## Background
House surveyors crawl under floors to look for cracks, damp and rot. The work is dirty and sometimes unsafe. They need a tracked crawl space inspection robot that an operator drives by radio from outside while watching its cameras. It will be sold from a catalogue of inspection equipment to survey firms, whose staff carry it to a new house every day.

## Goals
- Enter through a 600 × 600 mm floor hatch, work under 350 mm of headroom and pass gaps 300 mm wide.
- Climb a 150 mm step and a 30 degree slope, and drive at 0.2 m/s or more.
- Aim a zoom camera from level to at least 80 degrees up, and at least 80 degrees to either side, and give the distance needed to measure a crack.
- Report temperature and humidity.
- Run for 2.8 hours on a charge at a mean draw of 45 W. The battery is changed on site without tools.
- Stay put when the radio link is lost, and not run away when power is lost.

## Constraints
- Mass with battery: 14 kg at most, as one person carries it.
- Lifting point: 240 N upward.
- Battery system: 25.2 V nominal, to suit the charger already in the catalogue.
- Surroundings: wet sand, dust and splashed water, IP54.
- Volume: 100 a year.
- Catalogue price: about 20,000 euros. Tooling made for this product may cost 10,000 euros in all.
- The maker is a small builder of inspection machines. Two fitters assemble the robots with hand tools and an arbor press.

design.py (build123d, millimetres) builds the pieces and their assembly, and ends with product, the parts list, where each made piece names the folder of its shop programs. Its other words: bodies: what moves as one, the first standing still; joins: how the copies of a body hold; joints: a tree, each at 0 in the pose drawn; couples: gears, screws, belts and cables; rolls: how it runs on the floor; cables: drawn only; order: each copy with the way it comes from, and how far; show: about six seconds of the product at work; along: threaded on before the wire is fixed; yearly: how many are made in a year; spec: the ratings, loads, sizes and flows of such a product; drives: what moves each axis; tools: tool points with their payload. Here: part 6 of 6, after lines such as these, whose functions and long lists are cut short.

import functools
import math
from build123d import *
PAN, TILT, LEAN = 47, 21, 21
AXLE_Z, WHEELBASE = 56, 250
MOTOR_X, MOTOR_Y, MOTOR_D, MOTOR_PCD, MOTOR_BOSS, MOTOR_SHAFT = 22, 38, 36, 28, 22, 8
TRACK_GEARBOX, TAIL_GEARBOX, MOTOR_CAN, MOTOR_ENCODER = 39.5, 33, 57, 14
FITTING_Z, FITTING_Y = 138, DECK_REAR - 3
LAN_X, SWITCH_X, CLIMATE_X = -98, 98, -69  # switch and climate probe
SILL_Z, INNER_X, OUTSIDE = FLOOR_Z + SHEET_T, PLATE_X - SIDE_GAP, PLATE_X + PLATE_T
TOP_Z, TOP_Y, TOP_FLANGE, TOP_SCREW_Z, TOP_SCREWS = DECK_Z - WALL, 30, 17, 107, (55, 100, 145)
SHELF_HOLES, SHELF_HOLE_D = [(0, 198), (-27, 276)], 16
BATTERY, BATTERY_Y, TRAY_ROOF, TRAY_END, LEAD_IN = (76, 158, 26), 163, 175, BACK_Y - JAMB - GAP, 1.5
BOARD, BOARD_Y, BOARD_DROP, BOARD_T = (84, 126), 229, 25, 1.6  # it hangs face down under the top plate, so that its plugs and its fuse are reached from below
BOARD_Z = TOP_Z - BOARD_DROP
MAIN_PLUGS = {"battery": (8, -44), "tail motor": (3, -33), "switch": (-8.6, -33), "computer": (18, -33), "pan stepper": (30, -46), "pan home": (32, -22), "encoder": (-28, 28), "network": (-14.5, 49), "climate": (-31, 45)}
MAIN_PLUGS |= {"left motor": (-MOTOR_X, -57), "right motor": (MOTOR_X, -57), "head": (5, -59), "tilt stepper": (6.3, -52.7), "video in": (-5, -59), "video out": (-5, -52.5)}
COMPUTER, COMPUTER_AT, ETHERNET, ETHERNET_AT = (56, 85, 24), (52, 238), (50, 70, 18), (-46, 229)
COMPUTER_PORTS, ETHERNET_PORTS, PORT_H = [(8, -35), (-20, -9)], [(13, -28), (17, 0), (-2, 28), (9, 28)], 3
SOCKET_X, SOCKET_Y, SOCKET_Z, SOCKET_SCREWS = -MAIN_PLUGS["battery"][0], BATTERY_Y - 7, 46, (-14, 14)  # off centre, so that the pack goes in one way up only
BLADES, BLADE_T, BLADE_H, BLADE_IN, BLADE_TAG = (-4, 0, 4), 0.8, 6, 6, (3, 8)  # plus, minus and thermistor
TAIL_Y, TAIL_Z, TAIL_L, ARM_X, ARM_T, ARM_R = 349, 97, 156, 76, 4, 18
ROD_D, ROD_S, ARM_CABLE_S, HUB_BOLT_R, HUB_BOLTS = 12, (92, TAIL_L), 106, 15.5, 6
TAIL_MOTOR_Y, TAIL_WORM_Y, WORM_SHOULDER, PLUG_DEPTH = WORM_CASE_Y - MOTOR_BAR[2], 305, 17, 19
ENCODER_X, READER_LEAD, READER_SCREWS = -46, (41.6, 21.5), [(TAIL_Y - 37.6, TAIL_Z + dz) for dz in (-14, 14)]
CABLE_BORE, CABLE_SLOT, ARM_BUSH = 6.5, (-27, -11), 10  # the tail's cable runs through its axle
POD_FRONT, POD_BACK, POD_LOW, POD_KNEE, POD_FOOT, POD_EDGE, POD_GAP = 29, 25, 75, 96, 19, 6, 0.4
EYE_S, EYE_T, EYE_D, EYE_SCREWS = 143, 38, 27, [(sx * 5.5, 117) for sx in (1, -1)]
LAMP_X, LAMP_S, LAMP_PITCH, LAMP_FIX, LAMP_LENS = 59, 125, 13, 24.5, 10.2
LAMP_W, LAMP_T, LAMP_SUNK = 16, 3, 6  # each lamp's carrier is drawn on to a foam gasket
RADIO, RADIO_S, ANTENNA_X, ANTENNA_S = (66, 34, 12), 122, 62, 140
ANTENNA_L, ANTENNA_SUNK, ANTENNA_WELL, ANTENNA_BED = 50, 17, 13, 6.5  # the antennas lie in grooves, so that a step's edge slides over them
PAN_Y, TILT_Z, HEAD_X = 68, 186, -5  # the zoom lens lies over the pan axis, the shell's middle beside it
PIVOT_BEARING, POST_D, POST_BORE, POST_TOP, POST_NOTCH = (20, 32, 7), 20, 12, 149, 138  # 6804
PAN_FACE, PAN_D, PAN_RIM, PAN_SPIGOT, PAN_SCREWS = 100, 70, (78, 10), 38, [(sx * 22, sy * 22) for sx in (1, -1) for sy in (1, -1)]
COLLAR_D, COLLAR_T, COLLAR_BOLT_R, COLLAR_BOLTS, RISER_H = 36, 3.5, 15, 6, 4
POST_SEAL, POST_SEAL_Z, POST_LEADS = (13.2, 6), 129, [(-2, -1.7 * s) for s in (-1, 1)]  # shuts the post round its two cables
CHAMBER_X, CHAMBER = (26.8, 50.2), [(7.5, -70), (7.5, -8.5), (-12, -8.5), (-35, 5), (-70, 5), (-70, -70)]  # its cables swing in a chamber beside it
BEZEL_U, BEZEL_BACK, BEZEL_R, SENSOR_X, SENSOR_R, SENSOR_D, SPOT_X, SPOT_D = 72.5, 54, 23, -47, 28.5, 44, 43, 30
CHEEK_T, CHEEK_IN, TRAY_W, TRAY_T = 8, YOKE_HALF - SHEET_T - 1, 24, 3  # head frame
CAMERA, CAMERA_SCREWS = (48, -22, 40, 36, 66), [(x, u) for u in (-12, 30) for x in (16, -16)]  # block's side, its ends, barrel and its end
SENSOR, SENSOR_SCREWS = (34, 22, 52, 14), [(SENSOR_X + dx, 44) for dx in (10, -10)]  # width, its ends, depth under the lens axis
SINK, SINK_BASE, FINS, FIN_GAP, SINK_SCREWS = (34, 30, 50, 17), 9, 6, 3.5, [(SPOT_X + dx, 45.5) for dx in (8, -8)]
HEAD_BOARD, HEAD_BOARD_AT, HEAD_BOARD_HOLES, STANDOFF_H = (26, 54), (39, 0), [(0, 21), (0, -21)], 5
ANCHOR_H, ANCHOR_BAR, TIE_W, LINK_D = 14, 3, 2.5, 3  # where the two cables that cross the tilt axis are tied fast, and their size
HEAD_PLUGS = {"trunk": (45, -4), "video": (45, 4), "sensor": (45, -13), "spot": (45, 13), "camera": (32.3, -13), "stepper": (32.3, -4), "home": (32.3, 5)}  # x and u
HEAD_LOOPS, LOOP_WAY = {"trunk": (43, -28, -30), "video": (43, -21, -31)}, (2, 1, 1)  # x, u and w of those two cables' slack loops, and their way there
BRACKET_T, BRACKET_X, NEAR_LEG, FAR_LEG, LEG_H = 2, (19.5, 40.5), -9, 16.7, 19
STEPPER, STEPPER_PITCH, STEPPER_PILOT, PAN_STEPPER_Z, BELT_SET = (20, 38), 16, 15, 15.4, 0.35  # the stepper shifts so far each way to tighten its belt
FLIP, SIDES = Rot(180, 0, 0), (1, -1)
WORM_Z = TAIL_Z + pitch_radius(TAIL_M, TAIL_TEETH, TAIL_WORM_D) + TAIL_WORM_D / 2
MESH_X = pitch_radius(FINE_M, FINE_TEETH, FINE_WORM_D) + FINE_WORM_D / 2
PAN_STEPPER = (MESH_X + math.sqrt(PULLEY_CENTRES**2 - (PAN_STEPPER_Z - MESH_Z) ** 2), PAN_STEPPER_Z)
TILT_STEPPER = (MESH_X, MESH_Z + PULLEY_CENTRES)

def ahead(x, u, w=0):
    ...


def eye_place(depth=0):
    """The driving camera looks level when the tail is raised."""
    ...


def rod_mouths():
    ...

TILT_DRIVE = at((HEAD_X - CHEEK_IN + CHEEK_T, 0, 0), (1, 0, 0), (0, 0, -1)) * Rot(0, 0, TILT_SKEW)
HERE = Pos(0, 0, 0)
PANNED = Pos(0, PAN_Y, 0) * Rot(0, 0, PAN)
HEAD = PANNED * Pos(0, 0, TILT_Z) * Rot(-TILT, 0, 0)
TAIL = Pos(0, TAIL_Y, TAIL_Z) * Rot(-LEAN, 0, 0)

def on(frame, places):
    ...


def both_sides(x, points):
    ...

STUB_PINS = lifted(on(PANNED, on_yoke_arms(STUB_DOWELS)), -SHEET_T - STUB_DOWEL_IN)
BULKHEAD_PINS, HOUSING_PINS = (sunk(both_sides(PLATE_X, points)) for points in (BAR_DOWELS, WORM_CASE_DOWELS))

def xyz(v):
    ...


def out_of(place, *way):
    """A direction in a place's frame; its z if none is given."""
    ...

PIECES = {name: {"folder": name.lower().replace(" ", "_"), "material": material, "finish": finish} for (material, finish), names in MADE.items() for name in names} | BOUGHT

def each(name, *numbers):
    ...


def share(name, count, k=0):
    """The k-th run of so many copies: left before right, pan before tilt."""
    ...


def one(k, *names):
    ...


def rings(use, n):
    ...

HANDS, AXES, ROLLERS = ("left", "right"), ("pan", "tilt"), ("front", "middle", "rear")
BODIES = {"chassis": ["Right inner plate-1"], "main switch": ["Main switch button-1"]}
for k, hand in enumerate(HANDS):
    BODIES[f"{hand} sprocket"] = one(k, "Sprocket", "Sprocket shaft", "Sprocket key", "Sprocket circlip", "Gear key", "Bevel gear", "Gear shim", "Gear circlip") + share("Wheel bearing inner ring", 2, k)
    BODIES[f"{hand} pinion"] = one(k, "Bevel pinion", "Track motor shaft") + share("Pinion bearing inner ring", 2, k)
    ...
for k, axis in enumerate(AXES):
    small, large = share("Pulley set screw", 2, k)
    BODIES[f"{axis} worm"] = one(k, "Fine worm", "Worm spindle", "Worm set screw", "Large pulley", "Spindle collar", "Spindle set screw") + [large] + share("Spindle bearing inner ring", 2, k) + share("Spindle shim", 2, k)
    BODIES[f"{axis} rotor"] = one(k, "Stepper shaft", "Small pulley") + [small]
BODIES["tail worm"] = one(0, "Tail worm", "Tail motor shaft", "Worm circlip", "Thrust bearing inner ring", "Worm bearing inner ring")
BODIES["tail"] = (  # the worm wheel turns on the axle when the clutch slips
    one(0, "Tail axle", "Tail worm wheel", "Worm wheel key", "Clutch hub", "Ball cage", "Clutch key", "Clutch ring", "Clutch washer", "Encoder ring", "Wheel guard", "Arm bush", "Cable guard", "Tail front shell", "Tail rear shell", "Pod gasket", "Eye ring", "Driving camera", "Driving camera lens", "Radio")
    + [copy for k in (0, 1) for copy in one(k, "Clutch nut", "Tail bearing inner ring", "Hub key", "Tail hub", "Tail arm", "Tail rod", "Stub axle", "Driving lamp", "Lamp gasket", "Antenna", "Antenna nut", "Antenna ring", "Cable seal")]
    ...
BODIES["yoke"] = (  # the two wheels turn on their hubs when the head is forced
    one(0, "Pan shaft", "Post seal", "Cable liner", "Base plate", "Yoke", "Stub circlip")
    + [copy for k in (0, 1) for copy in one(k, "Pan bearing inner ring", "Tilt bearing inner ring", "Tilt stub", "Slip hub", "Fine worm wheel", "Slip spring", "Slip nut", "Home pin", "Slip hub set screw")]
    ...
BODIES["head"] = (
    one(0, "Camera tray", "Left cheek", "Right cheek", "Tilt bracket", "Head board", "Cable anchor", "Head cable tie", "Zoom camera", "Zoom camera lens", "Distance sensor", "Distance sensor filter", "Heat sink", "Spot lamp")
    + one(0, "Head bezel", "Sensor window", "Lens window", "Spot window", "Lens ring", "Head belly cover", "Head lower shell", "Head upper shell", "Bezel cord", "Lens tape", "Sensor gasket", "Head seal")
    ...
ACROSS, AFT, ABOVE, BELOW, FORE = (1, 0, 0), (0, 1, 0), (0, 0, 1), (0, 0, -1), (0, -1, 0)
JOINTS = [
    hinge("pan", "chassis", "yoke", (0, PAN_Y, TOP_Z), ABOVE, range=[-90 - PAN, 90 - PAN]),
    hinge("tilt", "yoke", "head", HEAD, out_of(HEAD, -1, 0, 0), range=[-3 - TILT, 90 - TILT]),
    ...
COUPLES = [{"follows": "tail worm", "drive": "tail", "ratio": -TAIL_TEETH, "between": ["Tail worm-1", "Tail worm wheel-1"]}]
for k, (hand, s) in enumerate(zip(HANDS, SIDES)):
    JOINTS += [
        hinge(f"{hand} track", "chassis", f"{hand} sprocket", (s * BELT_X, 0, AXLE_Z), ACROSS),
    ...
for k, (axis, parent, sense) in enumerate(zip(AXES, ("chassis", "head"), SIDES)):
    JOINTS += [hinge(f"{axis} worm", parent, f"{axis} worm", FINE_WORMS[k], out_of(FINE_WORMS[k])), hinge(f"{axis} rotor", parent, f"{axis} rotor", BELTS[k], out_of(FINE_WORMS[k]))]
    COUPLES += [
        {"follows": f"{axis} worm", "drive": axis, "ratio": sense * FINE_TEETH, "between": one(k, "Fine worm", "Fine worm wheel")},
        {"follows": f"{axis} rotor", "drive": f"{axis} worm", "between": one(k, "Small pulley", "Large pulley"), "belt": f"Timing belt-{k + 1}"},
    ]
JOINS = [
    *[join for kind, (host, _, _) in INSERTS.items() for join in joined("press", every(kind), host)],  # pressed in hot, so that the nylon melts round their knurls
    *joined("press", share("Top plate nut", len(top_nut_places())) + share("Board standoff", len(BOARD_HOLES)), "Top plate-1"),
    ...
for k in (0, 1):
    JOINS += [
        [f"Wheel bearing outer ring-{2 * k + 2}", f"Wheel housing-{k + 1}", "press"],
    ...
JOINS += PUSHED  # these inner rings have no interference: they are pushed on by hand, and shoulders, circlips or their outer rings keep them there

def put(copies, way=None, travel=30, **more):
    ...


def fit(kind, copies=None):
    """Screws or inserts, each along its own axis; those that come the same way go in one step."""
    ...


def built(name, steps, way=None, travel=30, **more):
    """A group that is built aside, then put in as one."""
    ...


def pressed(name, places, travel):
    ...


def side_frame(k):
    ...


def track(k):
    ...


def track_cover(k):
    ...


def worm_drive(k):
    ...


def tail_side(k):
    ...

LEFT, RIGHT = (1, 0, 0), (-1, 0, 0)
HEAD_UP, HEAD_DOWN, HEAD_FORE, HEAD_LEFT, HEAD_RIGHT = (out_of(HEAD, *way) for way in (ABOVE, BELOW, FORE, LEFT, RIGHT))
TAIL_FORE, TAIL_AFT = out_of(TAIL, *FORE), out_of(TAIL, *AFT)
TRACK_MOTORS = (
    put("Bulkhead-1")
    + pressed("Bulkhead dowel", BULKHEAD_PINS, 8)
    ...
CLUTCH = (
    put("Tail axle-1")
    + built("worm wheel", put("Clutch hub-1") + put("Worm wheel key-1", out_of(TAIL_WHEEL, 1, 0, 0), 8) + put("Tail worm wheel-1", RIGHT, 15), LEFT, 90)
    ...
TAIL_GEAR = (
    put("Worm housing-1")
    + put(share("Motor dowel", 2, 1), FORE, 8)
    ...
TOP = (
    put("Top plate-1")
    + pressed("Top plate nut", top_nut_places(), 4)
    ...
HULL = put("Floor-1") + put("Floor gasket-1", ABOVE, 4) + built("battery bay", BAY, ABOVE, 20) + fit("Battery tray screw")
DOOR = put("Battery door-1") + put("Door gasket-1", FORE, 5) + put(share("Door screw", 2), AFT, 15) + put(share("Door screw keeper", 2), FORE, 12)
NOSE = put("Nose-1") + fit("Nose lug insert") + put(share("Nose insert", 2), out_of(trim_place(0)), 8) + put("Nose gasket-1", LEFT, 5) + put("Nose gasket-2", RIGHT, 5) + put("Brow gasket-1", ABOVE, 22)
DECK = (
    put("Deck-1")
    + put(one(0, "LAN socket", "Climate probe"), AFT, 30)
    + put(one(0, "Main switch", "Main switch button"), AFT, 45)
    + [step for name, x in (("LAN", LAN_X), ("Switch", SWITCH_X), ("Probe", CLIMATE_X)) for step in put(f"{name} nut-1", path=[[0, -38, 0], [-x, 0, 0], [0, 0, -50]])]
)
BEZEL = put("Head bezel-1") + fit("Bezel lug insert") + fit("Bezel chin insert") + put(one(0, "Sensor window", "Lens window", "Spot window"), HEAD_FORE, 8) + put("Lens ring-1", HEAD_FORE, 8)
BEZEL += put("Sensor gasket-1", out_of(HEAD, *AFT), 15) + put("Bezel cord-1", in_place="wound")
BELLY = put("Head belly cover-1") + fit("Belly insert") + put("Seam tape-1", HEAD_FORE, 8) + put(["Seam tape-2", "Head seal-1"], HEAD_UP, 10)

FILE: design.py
CAMERA_UNIT = (
    put("Camera tray-1")
    + put(share("Standoff", 2), HEAD_UP, 12)
    + put("Head board-1", HEAD_DOWN, 10)
    + put("Cable anchor-1", HEAD_DOWN, 10)
    + fit("Head board screw")
    + put("Head cable tie-1", in_place="tied")
    + built("right cheek", put("Right cheek-1") + put(rings("Tilt", 2), HEAD_LEFT, 10) + put("Tilt stub-2", HEAD_RIGHT, 20) + worm_drive(1), HEAD_DOWN, 10)
    + built("left cheek", put("Left cheek-1") + put(rings("Tilt", 1), HEAD_RIGHT, 10) + put("Tilt stub-1", HEAD_LEFT, 20) + put("Stub circlip-1", HEAD_RIGHT, 12), HEAD_DOWN, 10)
    + fit("Cheek screw")
    + put(share("Cheek tape", 2), in_place="wound")
    + put(one(0, "Zoom camera", "Zoom camera lens"), HEAD_DOWN, 10)
    + put("Lens tape-1", in_place="wound")
    + put(one(0, "Distance sensor", "Distance sensor filter"), HEAD_FORE, 35)
    + built("spot", put("Heat sink-1") + put("Spot lamp-1", HEAD_FORE, 10) + fit("Spot screw"), HEAD_DOWN, 10)
    + built("bezel", BEZEL, HEAD_FORE, 30)
    + fit("Optics screw")
    + built("belly", BELLY, HEAD_DOWN, 65)
    + fit("Belly screw")
    + built("lower shell", put("Head lower shell-1") + fit("Head shell insert"), HEAD_DOWN, 60)
    + fit("Bezel screw")
)
FRONT_POD = (
    put("Tail front shell-1")
    + fit("Tail shell insert")
    + put("Eye ring-1", out_of(TAIL * eye_place()), 8)  # pinched, and let spring into its groove
    + put(one(0, "Driving camera", "Driving camera lens"), out_of(TAIL * eye_place(), *BELOW), 40)
    + fit("Driving camera screw")
    + put(share("Lamp gasket", 2) + ["Pod gasket-1"], TAIL_AFT, 20)
    + put(share("Driving lamp", 2), TAIL_AFT, 30)
    + fit("Lamp screw")
)

REAR_POD = (
    put("Tail rear shell-1")
    + fit("Radio insert")
    + put("Radio-1", TAIL_FORE, 35)
    + fit("Radio screw")
    + put(share("Antenna ring", 2), TAIL_AFT, 20)
    + put(share("Antenna", 2), TAIL_AFT, 12)
    + put(share("Antenna nut", 2), TAIL_FORE, 10)
    + put("Cable seal-2", LEFT, 10)
    + put(share("Tail rod", 2), RIGHT, 2 * ARM_X)
    + pressed("Rod ring", on(TAIL, rod_mouths()), 5)
)
# The floor goes on last: until then every socket of the main board is open from below. The leads of head and tail end in JST SH and PicoBlade plugs,
# 7 x 3.2 at most, which pass belly cover, post, liner, axle and bush one after the other; their seals are slit, or are threaded on before crimping.
# The head's two leads are plugged and tied before the belly cover is closed, and go down the post as the head is set into the yoke.
# For service: a belt comes off sideways with its cover, outer plate and idler; eight screws drop the floor, on the battery lead's loop, from the main board
# and its fuse; the head's upper and lower shells come off in place, its belly cover once the head is out of the yoke; the deck, over the computer and the Ethernet switch, lifts off only after head and yoke.
ORDER = (
    built("right side", side_frame(1))
    + built("track motors", TRACK_MOTORS, LEFT, 30)
    + fit("Bar screw", each("Bar screw", 5, 6))
    + built("clutch", CLUTCH, LEFT, 50)
    + built("left side", side_frame(0), LEFT, 40)
    + fit("Bar screw", each("Bar screw", 1, 2))
    + built("top", TOP, ABOVE, 60)
    + fit("Top plate screw")
    + put(one(0, "Left top sealant", "Right top sealant"), in_place="poured")
    + built("tail gear", TAIL_GEAR, ABOVE, 50)
    + pressed("Housing dowel", HOUSING_PINS, 12)
    + fit("Bar screw", each("Bar screw", 3, 4, 7, 8))
    + pressed("Handle strap", both_sides(0, [(0, 0)]), 10)
    + fit("Strap screw")
    + built("rear cover", put("Rear cover-1") + fit("Rear cover insert"), AFT, 100)
    + fit("Rear cover screw")
    + put(share("Case sealant", 2), in_place="poured")
    + put("Case tape-1", ABOVE, 46)
    + track(0)
    + track(1)
    + track_cover(0)
    + track_cover(1)
    + tail_side(0)[0]
    + tail_side(1)[0]
    + fit("Rod screw")
    + tail_side(0)[1]
    + tail_side(1)[1]
    + built("front pod", FRONT_POD, TAIL_FORE, 22)
    + fit("Tail shell screw")
    + put("Tail cable tie-1", in_place="tied")
    + built("nose", NOSE, FORE, 100)
    + fit("Chin screw")
    + put("Felt ring-1", ABOVE, 35)
    + built("deck", DECK, ABOVE, 70)
    + fit("Deck screw")
    + put("Handle bar-1", ABOVE, 25)
    + fit("Handle screw")
    + put(share("Riser", COLLAR_BOLTS), ABOVE, 10)
    + put("Base plate-1", ABOVE, 30)
    + put("Yoke-1", ABOVE, 30)
    + fit("Collar screw")
    + fit("Base screw")
    + put("Post seal-1", ABOVE, 22)
    + built("camera unit", CAMERA_UNIT, ABOVE, 80)
    + fit("Stub screw")
    + pressed("Stub dowel", STUB_PINS, 12)
    + put(share("Head cap", 2), HEAD_UP, 30)
    + put("Head upper shell-1", HEAD_UP, 45)
    + fit("Head shell screw")
    + fit("Nape screw")
    + built("hull", HULL, BELOW, 50)
    + fit("Floor screw")
    + put("Battery-1", AFT, 230)
    + built("door", DOOR, AFT, 14)
)


# ---- cables
OVER_BOARD, UNDER_BOARD, BOARD_FRONT, BOARD_REAR = BOARD_Z + 9.5, BOARD_Z - 21, BOARD_Y - BOARD[1] / 2 - 7, BOARD_Y + BOARD[1] / 2 + 6


def lead(d, finish, *corners):
    """A cable along straight runs between (body, point), each corner rounded to 3.4 diameters."""
    points = [Vector(*xyz(p)) for _, p in corners]
    ways = [(b - a).normalized() for a, b in zip(points, points[1:])]
    through = [[corners[0][0], xyz(points[0]), xyz(ways[0])]]
    for (body, _), point, before, after in zip(corners[1:], points[1:], ways, ways[1:]):
        cut = 3.4 * d * math.tan(math.radians(before.get_angle(after) / 2))
        through += [[body, xyz(point - before * cut), xyz(before)]] * (cut > 0.3) + [[body, xyz(point + after * cut), xyz(after)]]
    return {"d": d, "finish": finish, "through": through + [[corners[-1][0], xyz(points[-1]), xyz(ways[-1])]]}


def via(body, *points):
    frame = {"chassis": HERE, "yoke": PANNED, "head": HEAD, "tail": TAIL}[body]
    return [(body, frame * Pos(*p)) for p in points]


def plug(name, height=UNDER_BOARD, dx=0):
    """Up into a plug of the main board."""
    x, y = MAIN_PLUGS[name]
    return via("chassis", (dx - x, BOARD_Y + y, height), (dx - x, BOARD_Y + y, BOARD_Z - BOARD_T))


def round_the_board(x, y, height=UNDER_BOARD):
    """From its back to its face, past its front or its rear edge."""
    return via("chassis", (x, y, OVER_BOARD), (x, y, height))


def battery_lead(dx):
    """Its loop lets the floor down by 120."""
    x, y, z = SOCKET_X + dx, SOCKET_Y - BLADE_TAG[0], SILL_Z + BATTERY[2] + 4.5
    return via("chassis", (x, y, SOCKET_Z + BLADE_TAG[1]), (x, y, z), (x, 262 - dx, z), (20 - dx, 262 - dx, z), (20 - dx, 226, z + 3), (SOCKET_X - dx, 204, z + 3)) + plug("battery", z + 3, -dx)


def tilt_drive(*points):
    return via("head", *[(TILT_DRIVE * Pos(*p)).position for p in points])


def head_plug(name, w):
    x, u = HEAD_PLUGS[name]
    return via("head", (x, -u, TRAY_W - STANDOFF_H - BOARD_T), (x, -u, w))


def behind_camera(name, y, w):
    """From the head board over the cable chamber, to cross between the zoom camera and the post's tunnel."""
    return head_plug(name, w) + via("head", (HEAD_PLUGS[name][0], y, w))


def port(size, middle, spot, height):
    x, y = middle[0] + spot[0], middle[1] + spot[1]
    return via("chassis", (x, y, TOP_Z + size[2] + PORT_H), (x, y, height))


def computer(k, height):
    return port(COMPUTER, COMPUTER_AT, COMPUTER_PORTS[k], height)


def ethernet(k, height):
    return port(ETHERNET, ETHERNET_AT, ETHERNET_PORTS[k], height)


def shelf_hole(k, dx, dy, upper, lower):
    x, y = SHELF_HOLES[k]
    return via("chassis", (x + dx, y + dy, upper), (x + dx, y + dy, lower))


def slack_loop(name):
    """In the rear of the cable chamber: it pays out as the head tilts up."""
    (x, u, w), (dx, du, dw) = HEAD_LOOPS[name], Vector(LOOP_WAY).normalized()
    return [["head", xyz(HEAD * Pos(x, -u, w)), out_of(HEAD, dx, -du, dw)]]


def up_the_post(s, finish, start, end):
    """Through the pan shaft, in which it twists, out of the notch, and in a slack loop to the head's seal."""
    (x, y), under_head = POST_LEADS[s > 0], TILT_Z - 40.5
    hull = via("chassis", (5 * s, 150, UNDER_BOARD), (2 * s, 140, 62), (2 * s, PAN_Y, 62), (2 * s, PAN_Y, PAN_FACE - 14))
    cable = lead(LINK_D, finish, *plug(start)[::-1], *hull, *via("yoke", (x, y, TOP_Z + 5), (x, y, under_head), (POST_D / 2, y, under_head)))
    cable["through"] += slack_loop(end) + lead(LINK_D, finish, *head_plug(end, CHAMBER[1][1])[::-1])["through"]
    return cable


MOTOR_END, TERMINALS = MOTOR_Y + TRACK_GEARBOX + MOTOR_CAN + MOTOR_ENCODER + 4.5, TAIL_MOTOR_Y - TAIL_GEARBOX - MOTOR_CAN - 6
DUCT_X, SLOT_X = -ARM_X - ARM_T - 11.5, CABLE_SLOT[1] - 3
PAN_LEAD = (PAN_Y + PAN_STEPPER[0], PAN_FACE - PAN_STEPPER[1])
JACKET, DATA, SIGNAL, POLES = "black rubber", "#2a62b8 plastic", "grey plastic", ("red plastic", "black plastic")
# Rails, all from the main board:
#   25.2 V battery (29.4 V when full), 10 A fuse: feeds the motor relay, 6.5 A at the peak, and through the main switch the 12 V converter, 1.3 A
#   25.2 V behind the motor relay, which drops with the main switch or the controller's watchdog, clamped by a suppressor: H-bridges limited to 2 A (tracks) and 1.5 A (tail), two stepper drivers (0.6 A each)
#   12 V 3 A, 2.4 A used: computer, Ethernet switch and through its PoE the tail's radio, camera and lamps; two relay coils; the 5 V converter
#   12 V behind a 1.1 A PTC, 0.7 A used: the head's zoom camera, distance sensor and spot lamp
#   5 V 1 A: controller, tilt sensor (by 3.3 V and level shifters), encoders, pan home switch and climate probe; the head board makes its own 5 V for the tilt home switch
# Track motors and their encoders: H-bridges U1 and U2, by the six-core motor leads. Tail motor: H-bridge U3, by two wires; its axle's encoder: SSI input.
# Pan stepper: driver A1; tilt stepper: driver A2, by the trunk and the head board. Home switches: two inputs.
# Video: both cameras send over Ethernet; the zoom camera through head board and main board to the switch, the driving camera to the radio's second port.
# Holding: the worms lock themselves. When the link is lost, the controller holds the tracks on their encoders; without power the rest contacts of
# the brake relay short both track motors, so that the robot only creeps on a slope, at about 20 mm/s on 30 degrees.
CABLES = [
    *[lead(d, finish, *battery_lead(dx)) for dx, d, finish in zip(BLADES, (2.2, 2.2, 1.2), (*POLES, SIGNAL))],
    lead(3, "red plastic", *via("chassis", (SWITCH_X, FITTING_Y - 37, FITTING_Z), (SWITCH_X, 240, FITTING_Z), (SWITCH_X, 225, 174)), *shelf_hole(0, 3, -2, 174, OVER_BOARD), *round_the_board(15, BOARD_FRONT), *plug("switch")),
    *[lead(3.5, JACKET, *via("chassis", (s * MOTOR_X, MOTOR_END, AXLE_Z + 7.2)), *plug(f"{hand} motor", AXLE_Z + 7.2)) for hand, s in zip(HANDS, SIDES)],
    *[lead(1.8, finish, *via("chassis", (s * 11.85, TERMINALS, WORM_Z), (s * 11.85, TERMINALS - 9.5, WORM_Z)), *shelf_hole(0, s, 4.3, 126, OVER_BOARD - 4), *via("chassis", (s, BOARD_FRONT, OVER_BOARD - 4), (s, BOARD_FRONT, UNDER_BOARD + 2)), *plug("tail motor", UNDER_BOARD + 2, 1.25 * s)) for s, finish in zip(SIDES, POLES)],
    lead(3, SIGNAL, *via("chassis", *[(ENCODER_X + 5, TAIL_Y - READER_LEAD[0], z) for z in (TAIL_Z - READER_LEAD[1], 65)], (-30, 282, 65)), *plug("encoder", 70)),
    lead(2.5, JACKET, *via("chassis", (NEAR_LEG + STEPPER[1], *PAN_LEAD), (39, *PAN_LEAD), (39, 140, PAN_LEAD[1]), (-33, 140, PAN_LEAD[1]), (-33, 162, UNDER_BOARD)), *plug("pan stepper")),
    lead(2, SIGNAL, *via("chassis", (3, PAN_Y - 25.5, PAN_FACE - 5), (40, PAN_Y - 25.5, PAN_FACE - 5), (40, 140, PAN_FACE - 5), (-38, 140, PAN_FACE - 5), (-38, 162, UNDER_BOARD), (-38, 190, UNDER_BOARD)), *plug("pan home")),
    up_the_post(-1, JACKET, "head", "trunk"),
    up_the_post(1, DATA, "video in", "video"),
    lead(2.5, DATA, *ethernet(0, 160), *shelf_hole(0, 0, 1, 160, OVER_BOARD), *round_the_board(10, BOARD_FRONT, 68), *plug("video out", 68)),
    lead(3, JACKET, *computer(0, 163), *via("chassis", (25, 222, 163)), *shelf_hole(0, -3, -2, 163, OVER_BOARD), *round_the_board(-15, BOARD_FRONT), *plug("computer")),
    lead(3.5, DATA, *computer(1, 167), *ethernet(1, 167)[::-1]),
    lead(4, DATA, *via("chassis", (LAN_X, FITTING_Y - 22, FITTING_Z), (LAN_X, 212, FITTING_Z), (LAN_X, 212, 168), (-87, 245, 168), (-87, 245, TOP_Z + 11), (ETHERNET_AT[0] - ETHERNET[0] / 2, 245, TOP_Z + 11))),  # slack, to be plugged with the deck raised
    lead(2.5, JACKET, *ethernet(3, 152), *shelf_hole(1, 2.6, -2.6, 152, OVER_BOARD), *round_the_board(6, BOARD_REAR), *plug("network")),
    lead(2, SIGNAL, *via("chassis", (CLIMATE_X, FITTING_Y - 12, FITTING_Z), (CLIMATE_X, 272, FITTING_Z)), *shelf_hole(1, -3, -2.6, 134, OVER_BOARD - 4), *via("chassis", (22, BOARD_REAR, OVER_BOARD - 4), (22, BOARD_REAR, UNDER_BOARD)), *plug("climate")),
    lead(
        4,
        DATA,
        *ethernet(2, 164),
        *shelf_hole(1, 0, 2.6, 164, OVER_BOARD - 2),
        *via("chassis", (-22, 302, OVER_BOARD - 2), (SLOT_X - 2, 312, 76)),
        *via("tail", (SLOT_X, 0, -29.5), (SLOT_X, 0, 0), (DUCT_X, 0, 0), (DUCT_X, 0, ARM_CABLE_S), (-61, 0, ARM_CABLE_S), (-44, 12, 110), (-RADIO[0] / 2, 12, 110)),
    ),
    lead(3, DATA, *via("tail", (0, -12.2, EYE_S - 0.3), (0, -8, 131), (0, 6, 131))),
    *[lead(1.4, finish, *via("tail", (s * LAMP_X, LAMP_SUNK + LAMP_T - POD_FRONT, z), (s * LAMP_X, -6, z), (s * 20, -6, z), (s * 20, 6, z))) for s in SIDES for z, finish in zip((LAMP_S + 1, LAMP_S - 1), POLES)],
    *[lead(1.5, SIGNAL, *via("tail", (s * ANTENNA_X, POD_BACK - ANTENNA_SUNK - 7, ANTENNA_S), (s * ANTENNA_X, -6, ANTENNA_S), (s * 44, -6, 137), (s * 44, 10, 134), (s * RADIO[0] / 2, 10, 134))) for s in SIDES],
    lead(2, JACKET, *behind_camera("camera", 30, 7.5), *via("head", (12, 30, 7.5), (12, -CAMERA[1], 7.5))),
    lead(2, SIGNAL, *behind_camera("sensor", 28, 10.5), *via("head", (-40, 28, 10.5), (-40, -SENSOR[1], 10.5))),
    lead(2, JACKET, *behind_camera("stepper", 24.5, 5), *tilt_drive((-2, 26, TILT_STEPPER[1]), (MESH_X - STEPPER[0] / 2, 26, TILT_STEPPER[1]))),
    lead(2, SIGNAL, *head_plug("home", 7.5), *via("head", (28, 25.3, 9.8), (-28, 25.3, 9.8), (-55, 25, 0), (-63.8, 25, 0))),
    lead(2, "red plastic", *head_plug("spot", -24), *via("head", (45, -SINK[2] - 0.8, -24), (45, -SINK[2] - 0.8, -16))),
]

product = {
    "name": "Tracked crawl space inspection robot",
    "yearly": 100,
    "pieces": PIECES,
    "bodies": BODIES,
    "joins": JOINS,
    "joints": JOINTS,
    "couples": COUPLES,
    "drives": [
        *[{"joint": f"{hand} track", "by": one(k, "Track motor", "Track motor shaft"), "rated": 2.8, "peak": 5, "speed": 330} for k, hand in enumerate(HANDS)],  # 51:1 planetary, 2:1 bevel
        {"joint": "tail", "by": one(0, "Tail motor", "Tail motor shaft"), "rated": 14, "peak": 20, "speed": 30},  # 27:1 planetary, 40:1 worm; the clutch slips at the peak
        *[{"joint": axis, "by": one(k, "Stepper", "Stepper shaft"), "rated": 0.5, "peak": 1, "speed": speed} for k, (axis, speed) in enumerate(zip(AXES, (45, 30)))],  # 2:1 belt, 50:1 worm on ball bearings: these ask 14 and 27 mN m of the stepper
    ],
    "tools": [{"on": "Zoom camera-1", "at": xyz(HEAD * ahead(0, BEZEL_U)), "payload_kg": 0}],  # it only looks
    "rolls": {"along": xyz(FORE), "wheels": [[f"{hand} track", f"Sprocket-{k + 1}"] for k, hand in enumerate(HANDS)]},  # the sprockets roll on the belts, whose cleats are on the floor
    "cables": CABLES,
    "order": ORDER,
    "show": [
        {"light": True, "seconds": 0.3},
        {"move": {"roll": 250, "pan": -PAN, "tilt": -TILT}, "seconds": 1.5},
        {"move": {"pan": -PAN - 70, "tilt": 55}, "seconds": 1.3},
        {"move": {"pan": -PAN, "tilt": -TILT, "tail": 90}, "seconds": 1.5},
        {"move": {"roll": 0, "pan": 0, "tilt": 0, "tail": 0}, "seconds": 1.7},
    ],
    "spec": {"size": [495, 250, 280], "grams": 12000, "volts": 25.2, "watts": 45, "run_hours": 2.8, "loads": [{"joint": "tail", "newton_metres": 14}, {"on": "Handle bar-1", "newtons": 240, "way": xyz(ABOVE)}]},
}
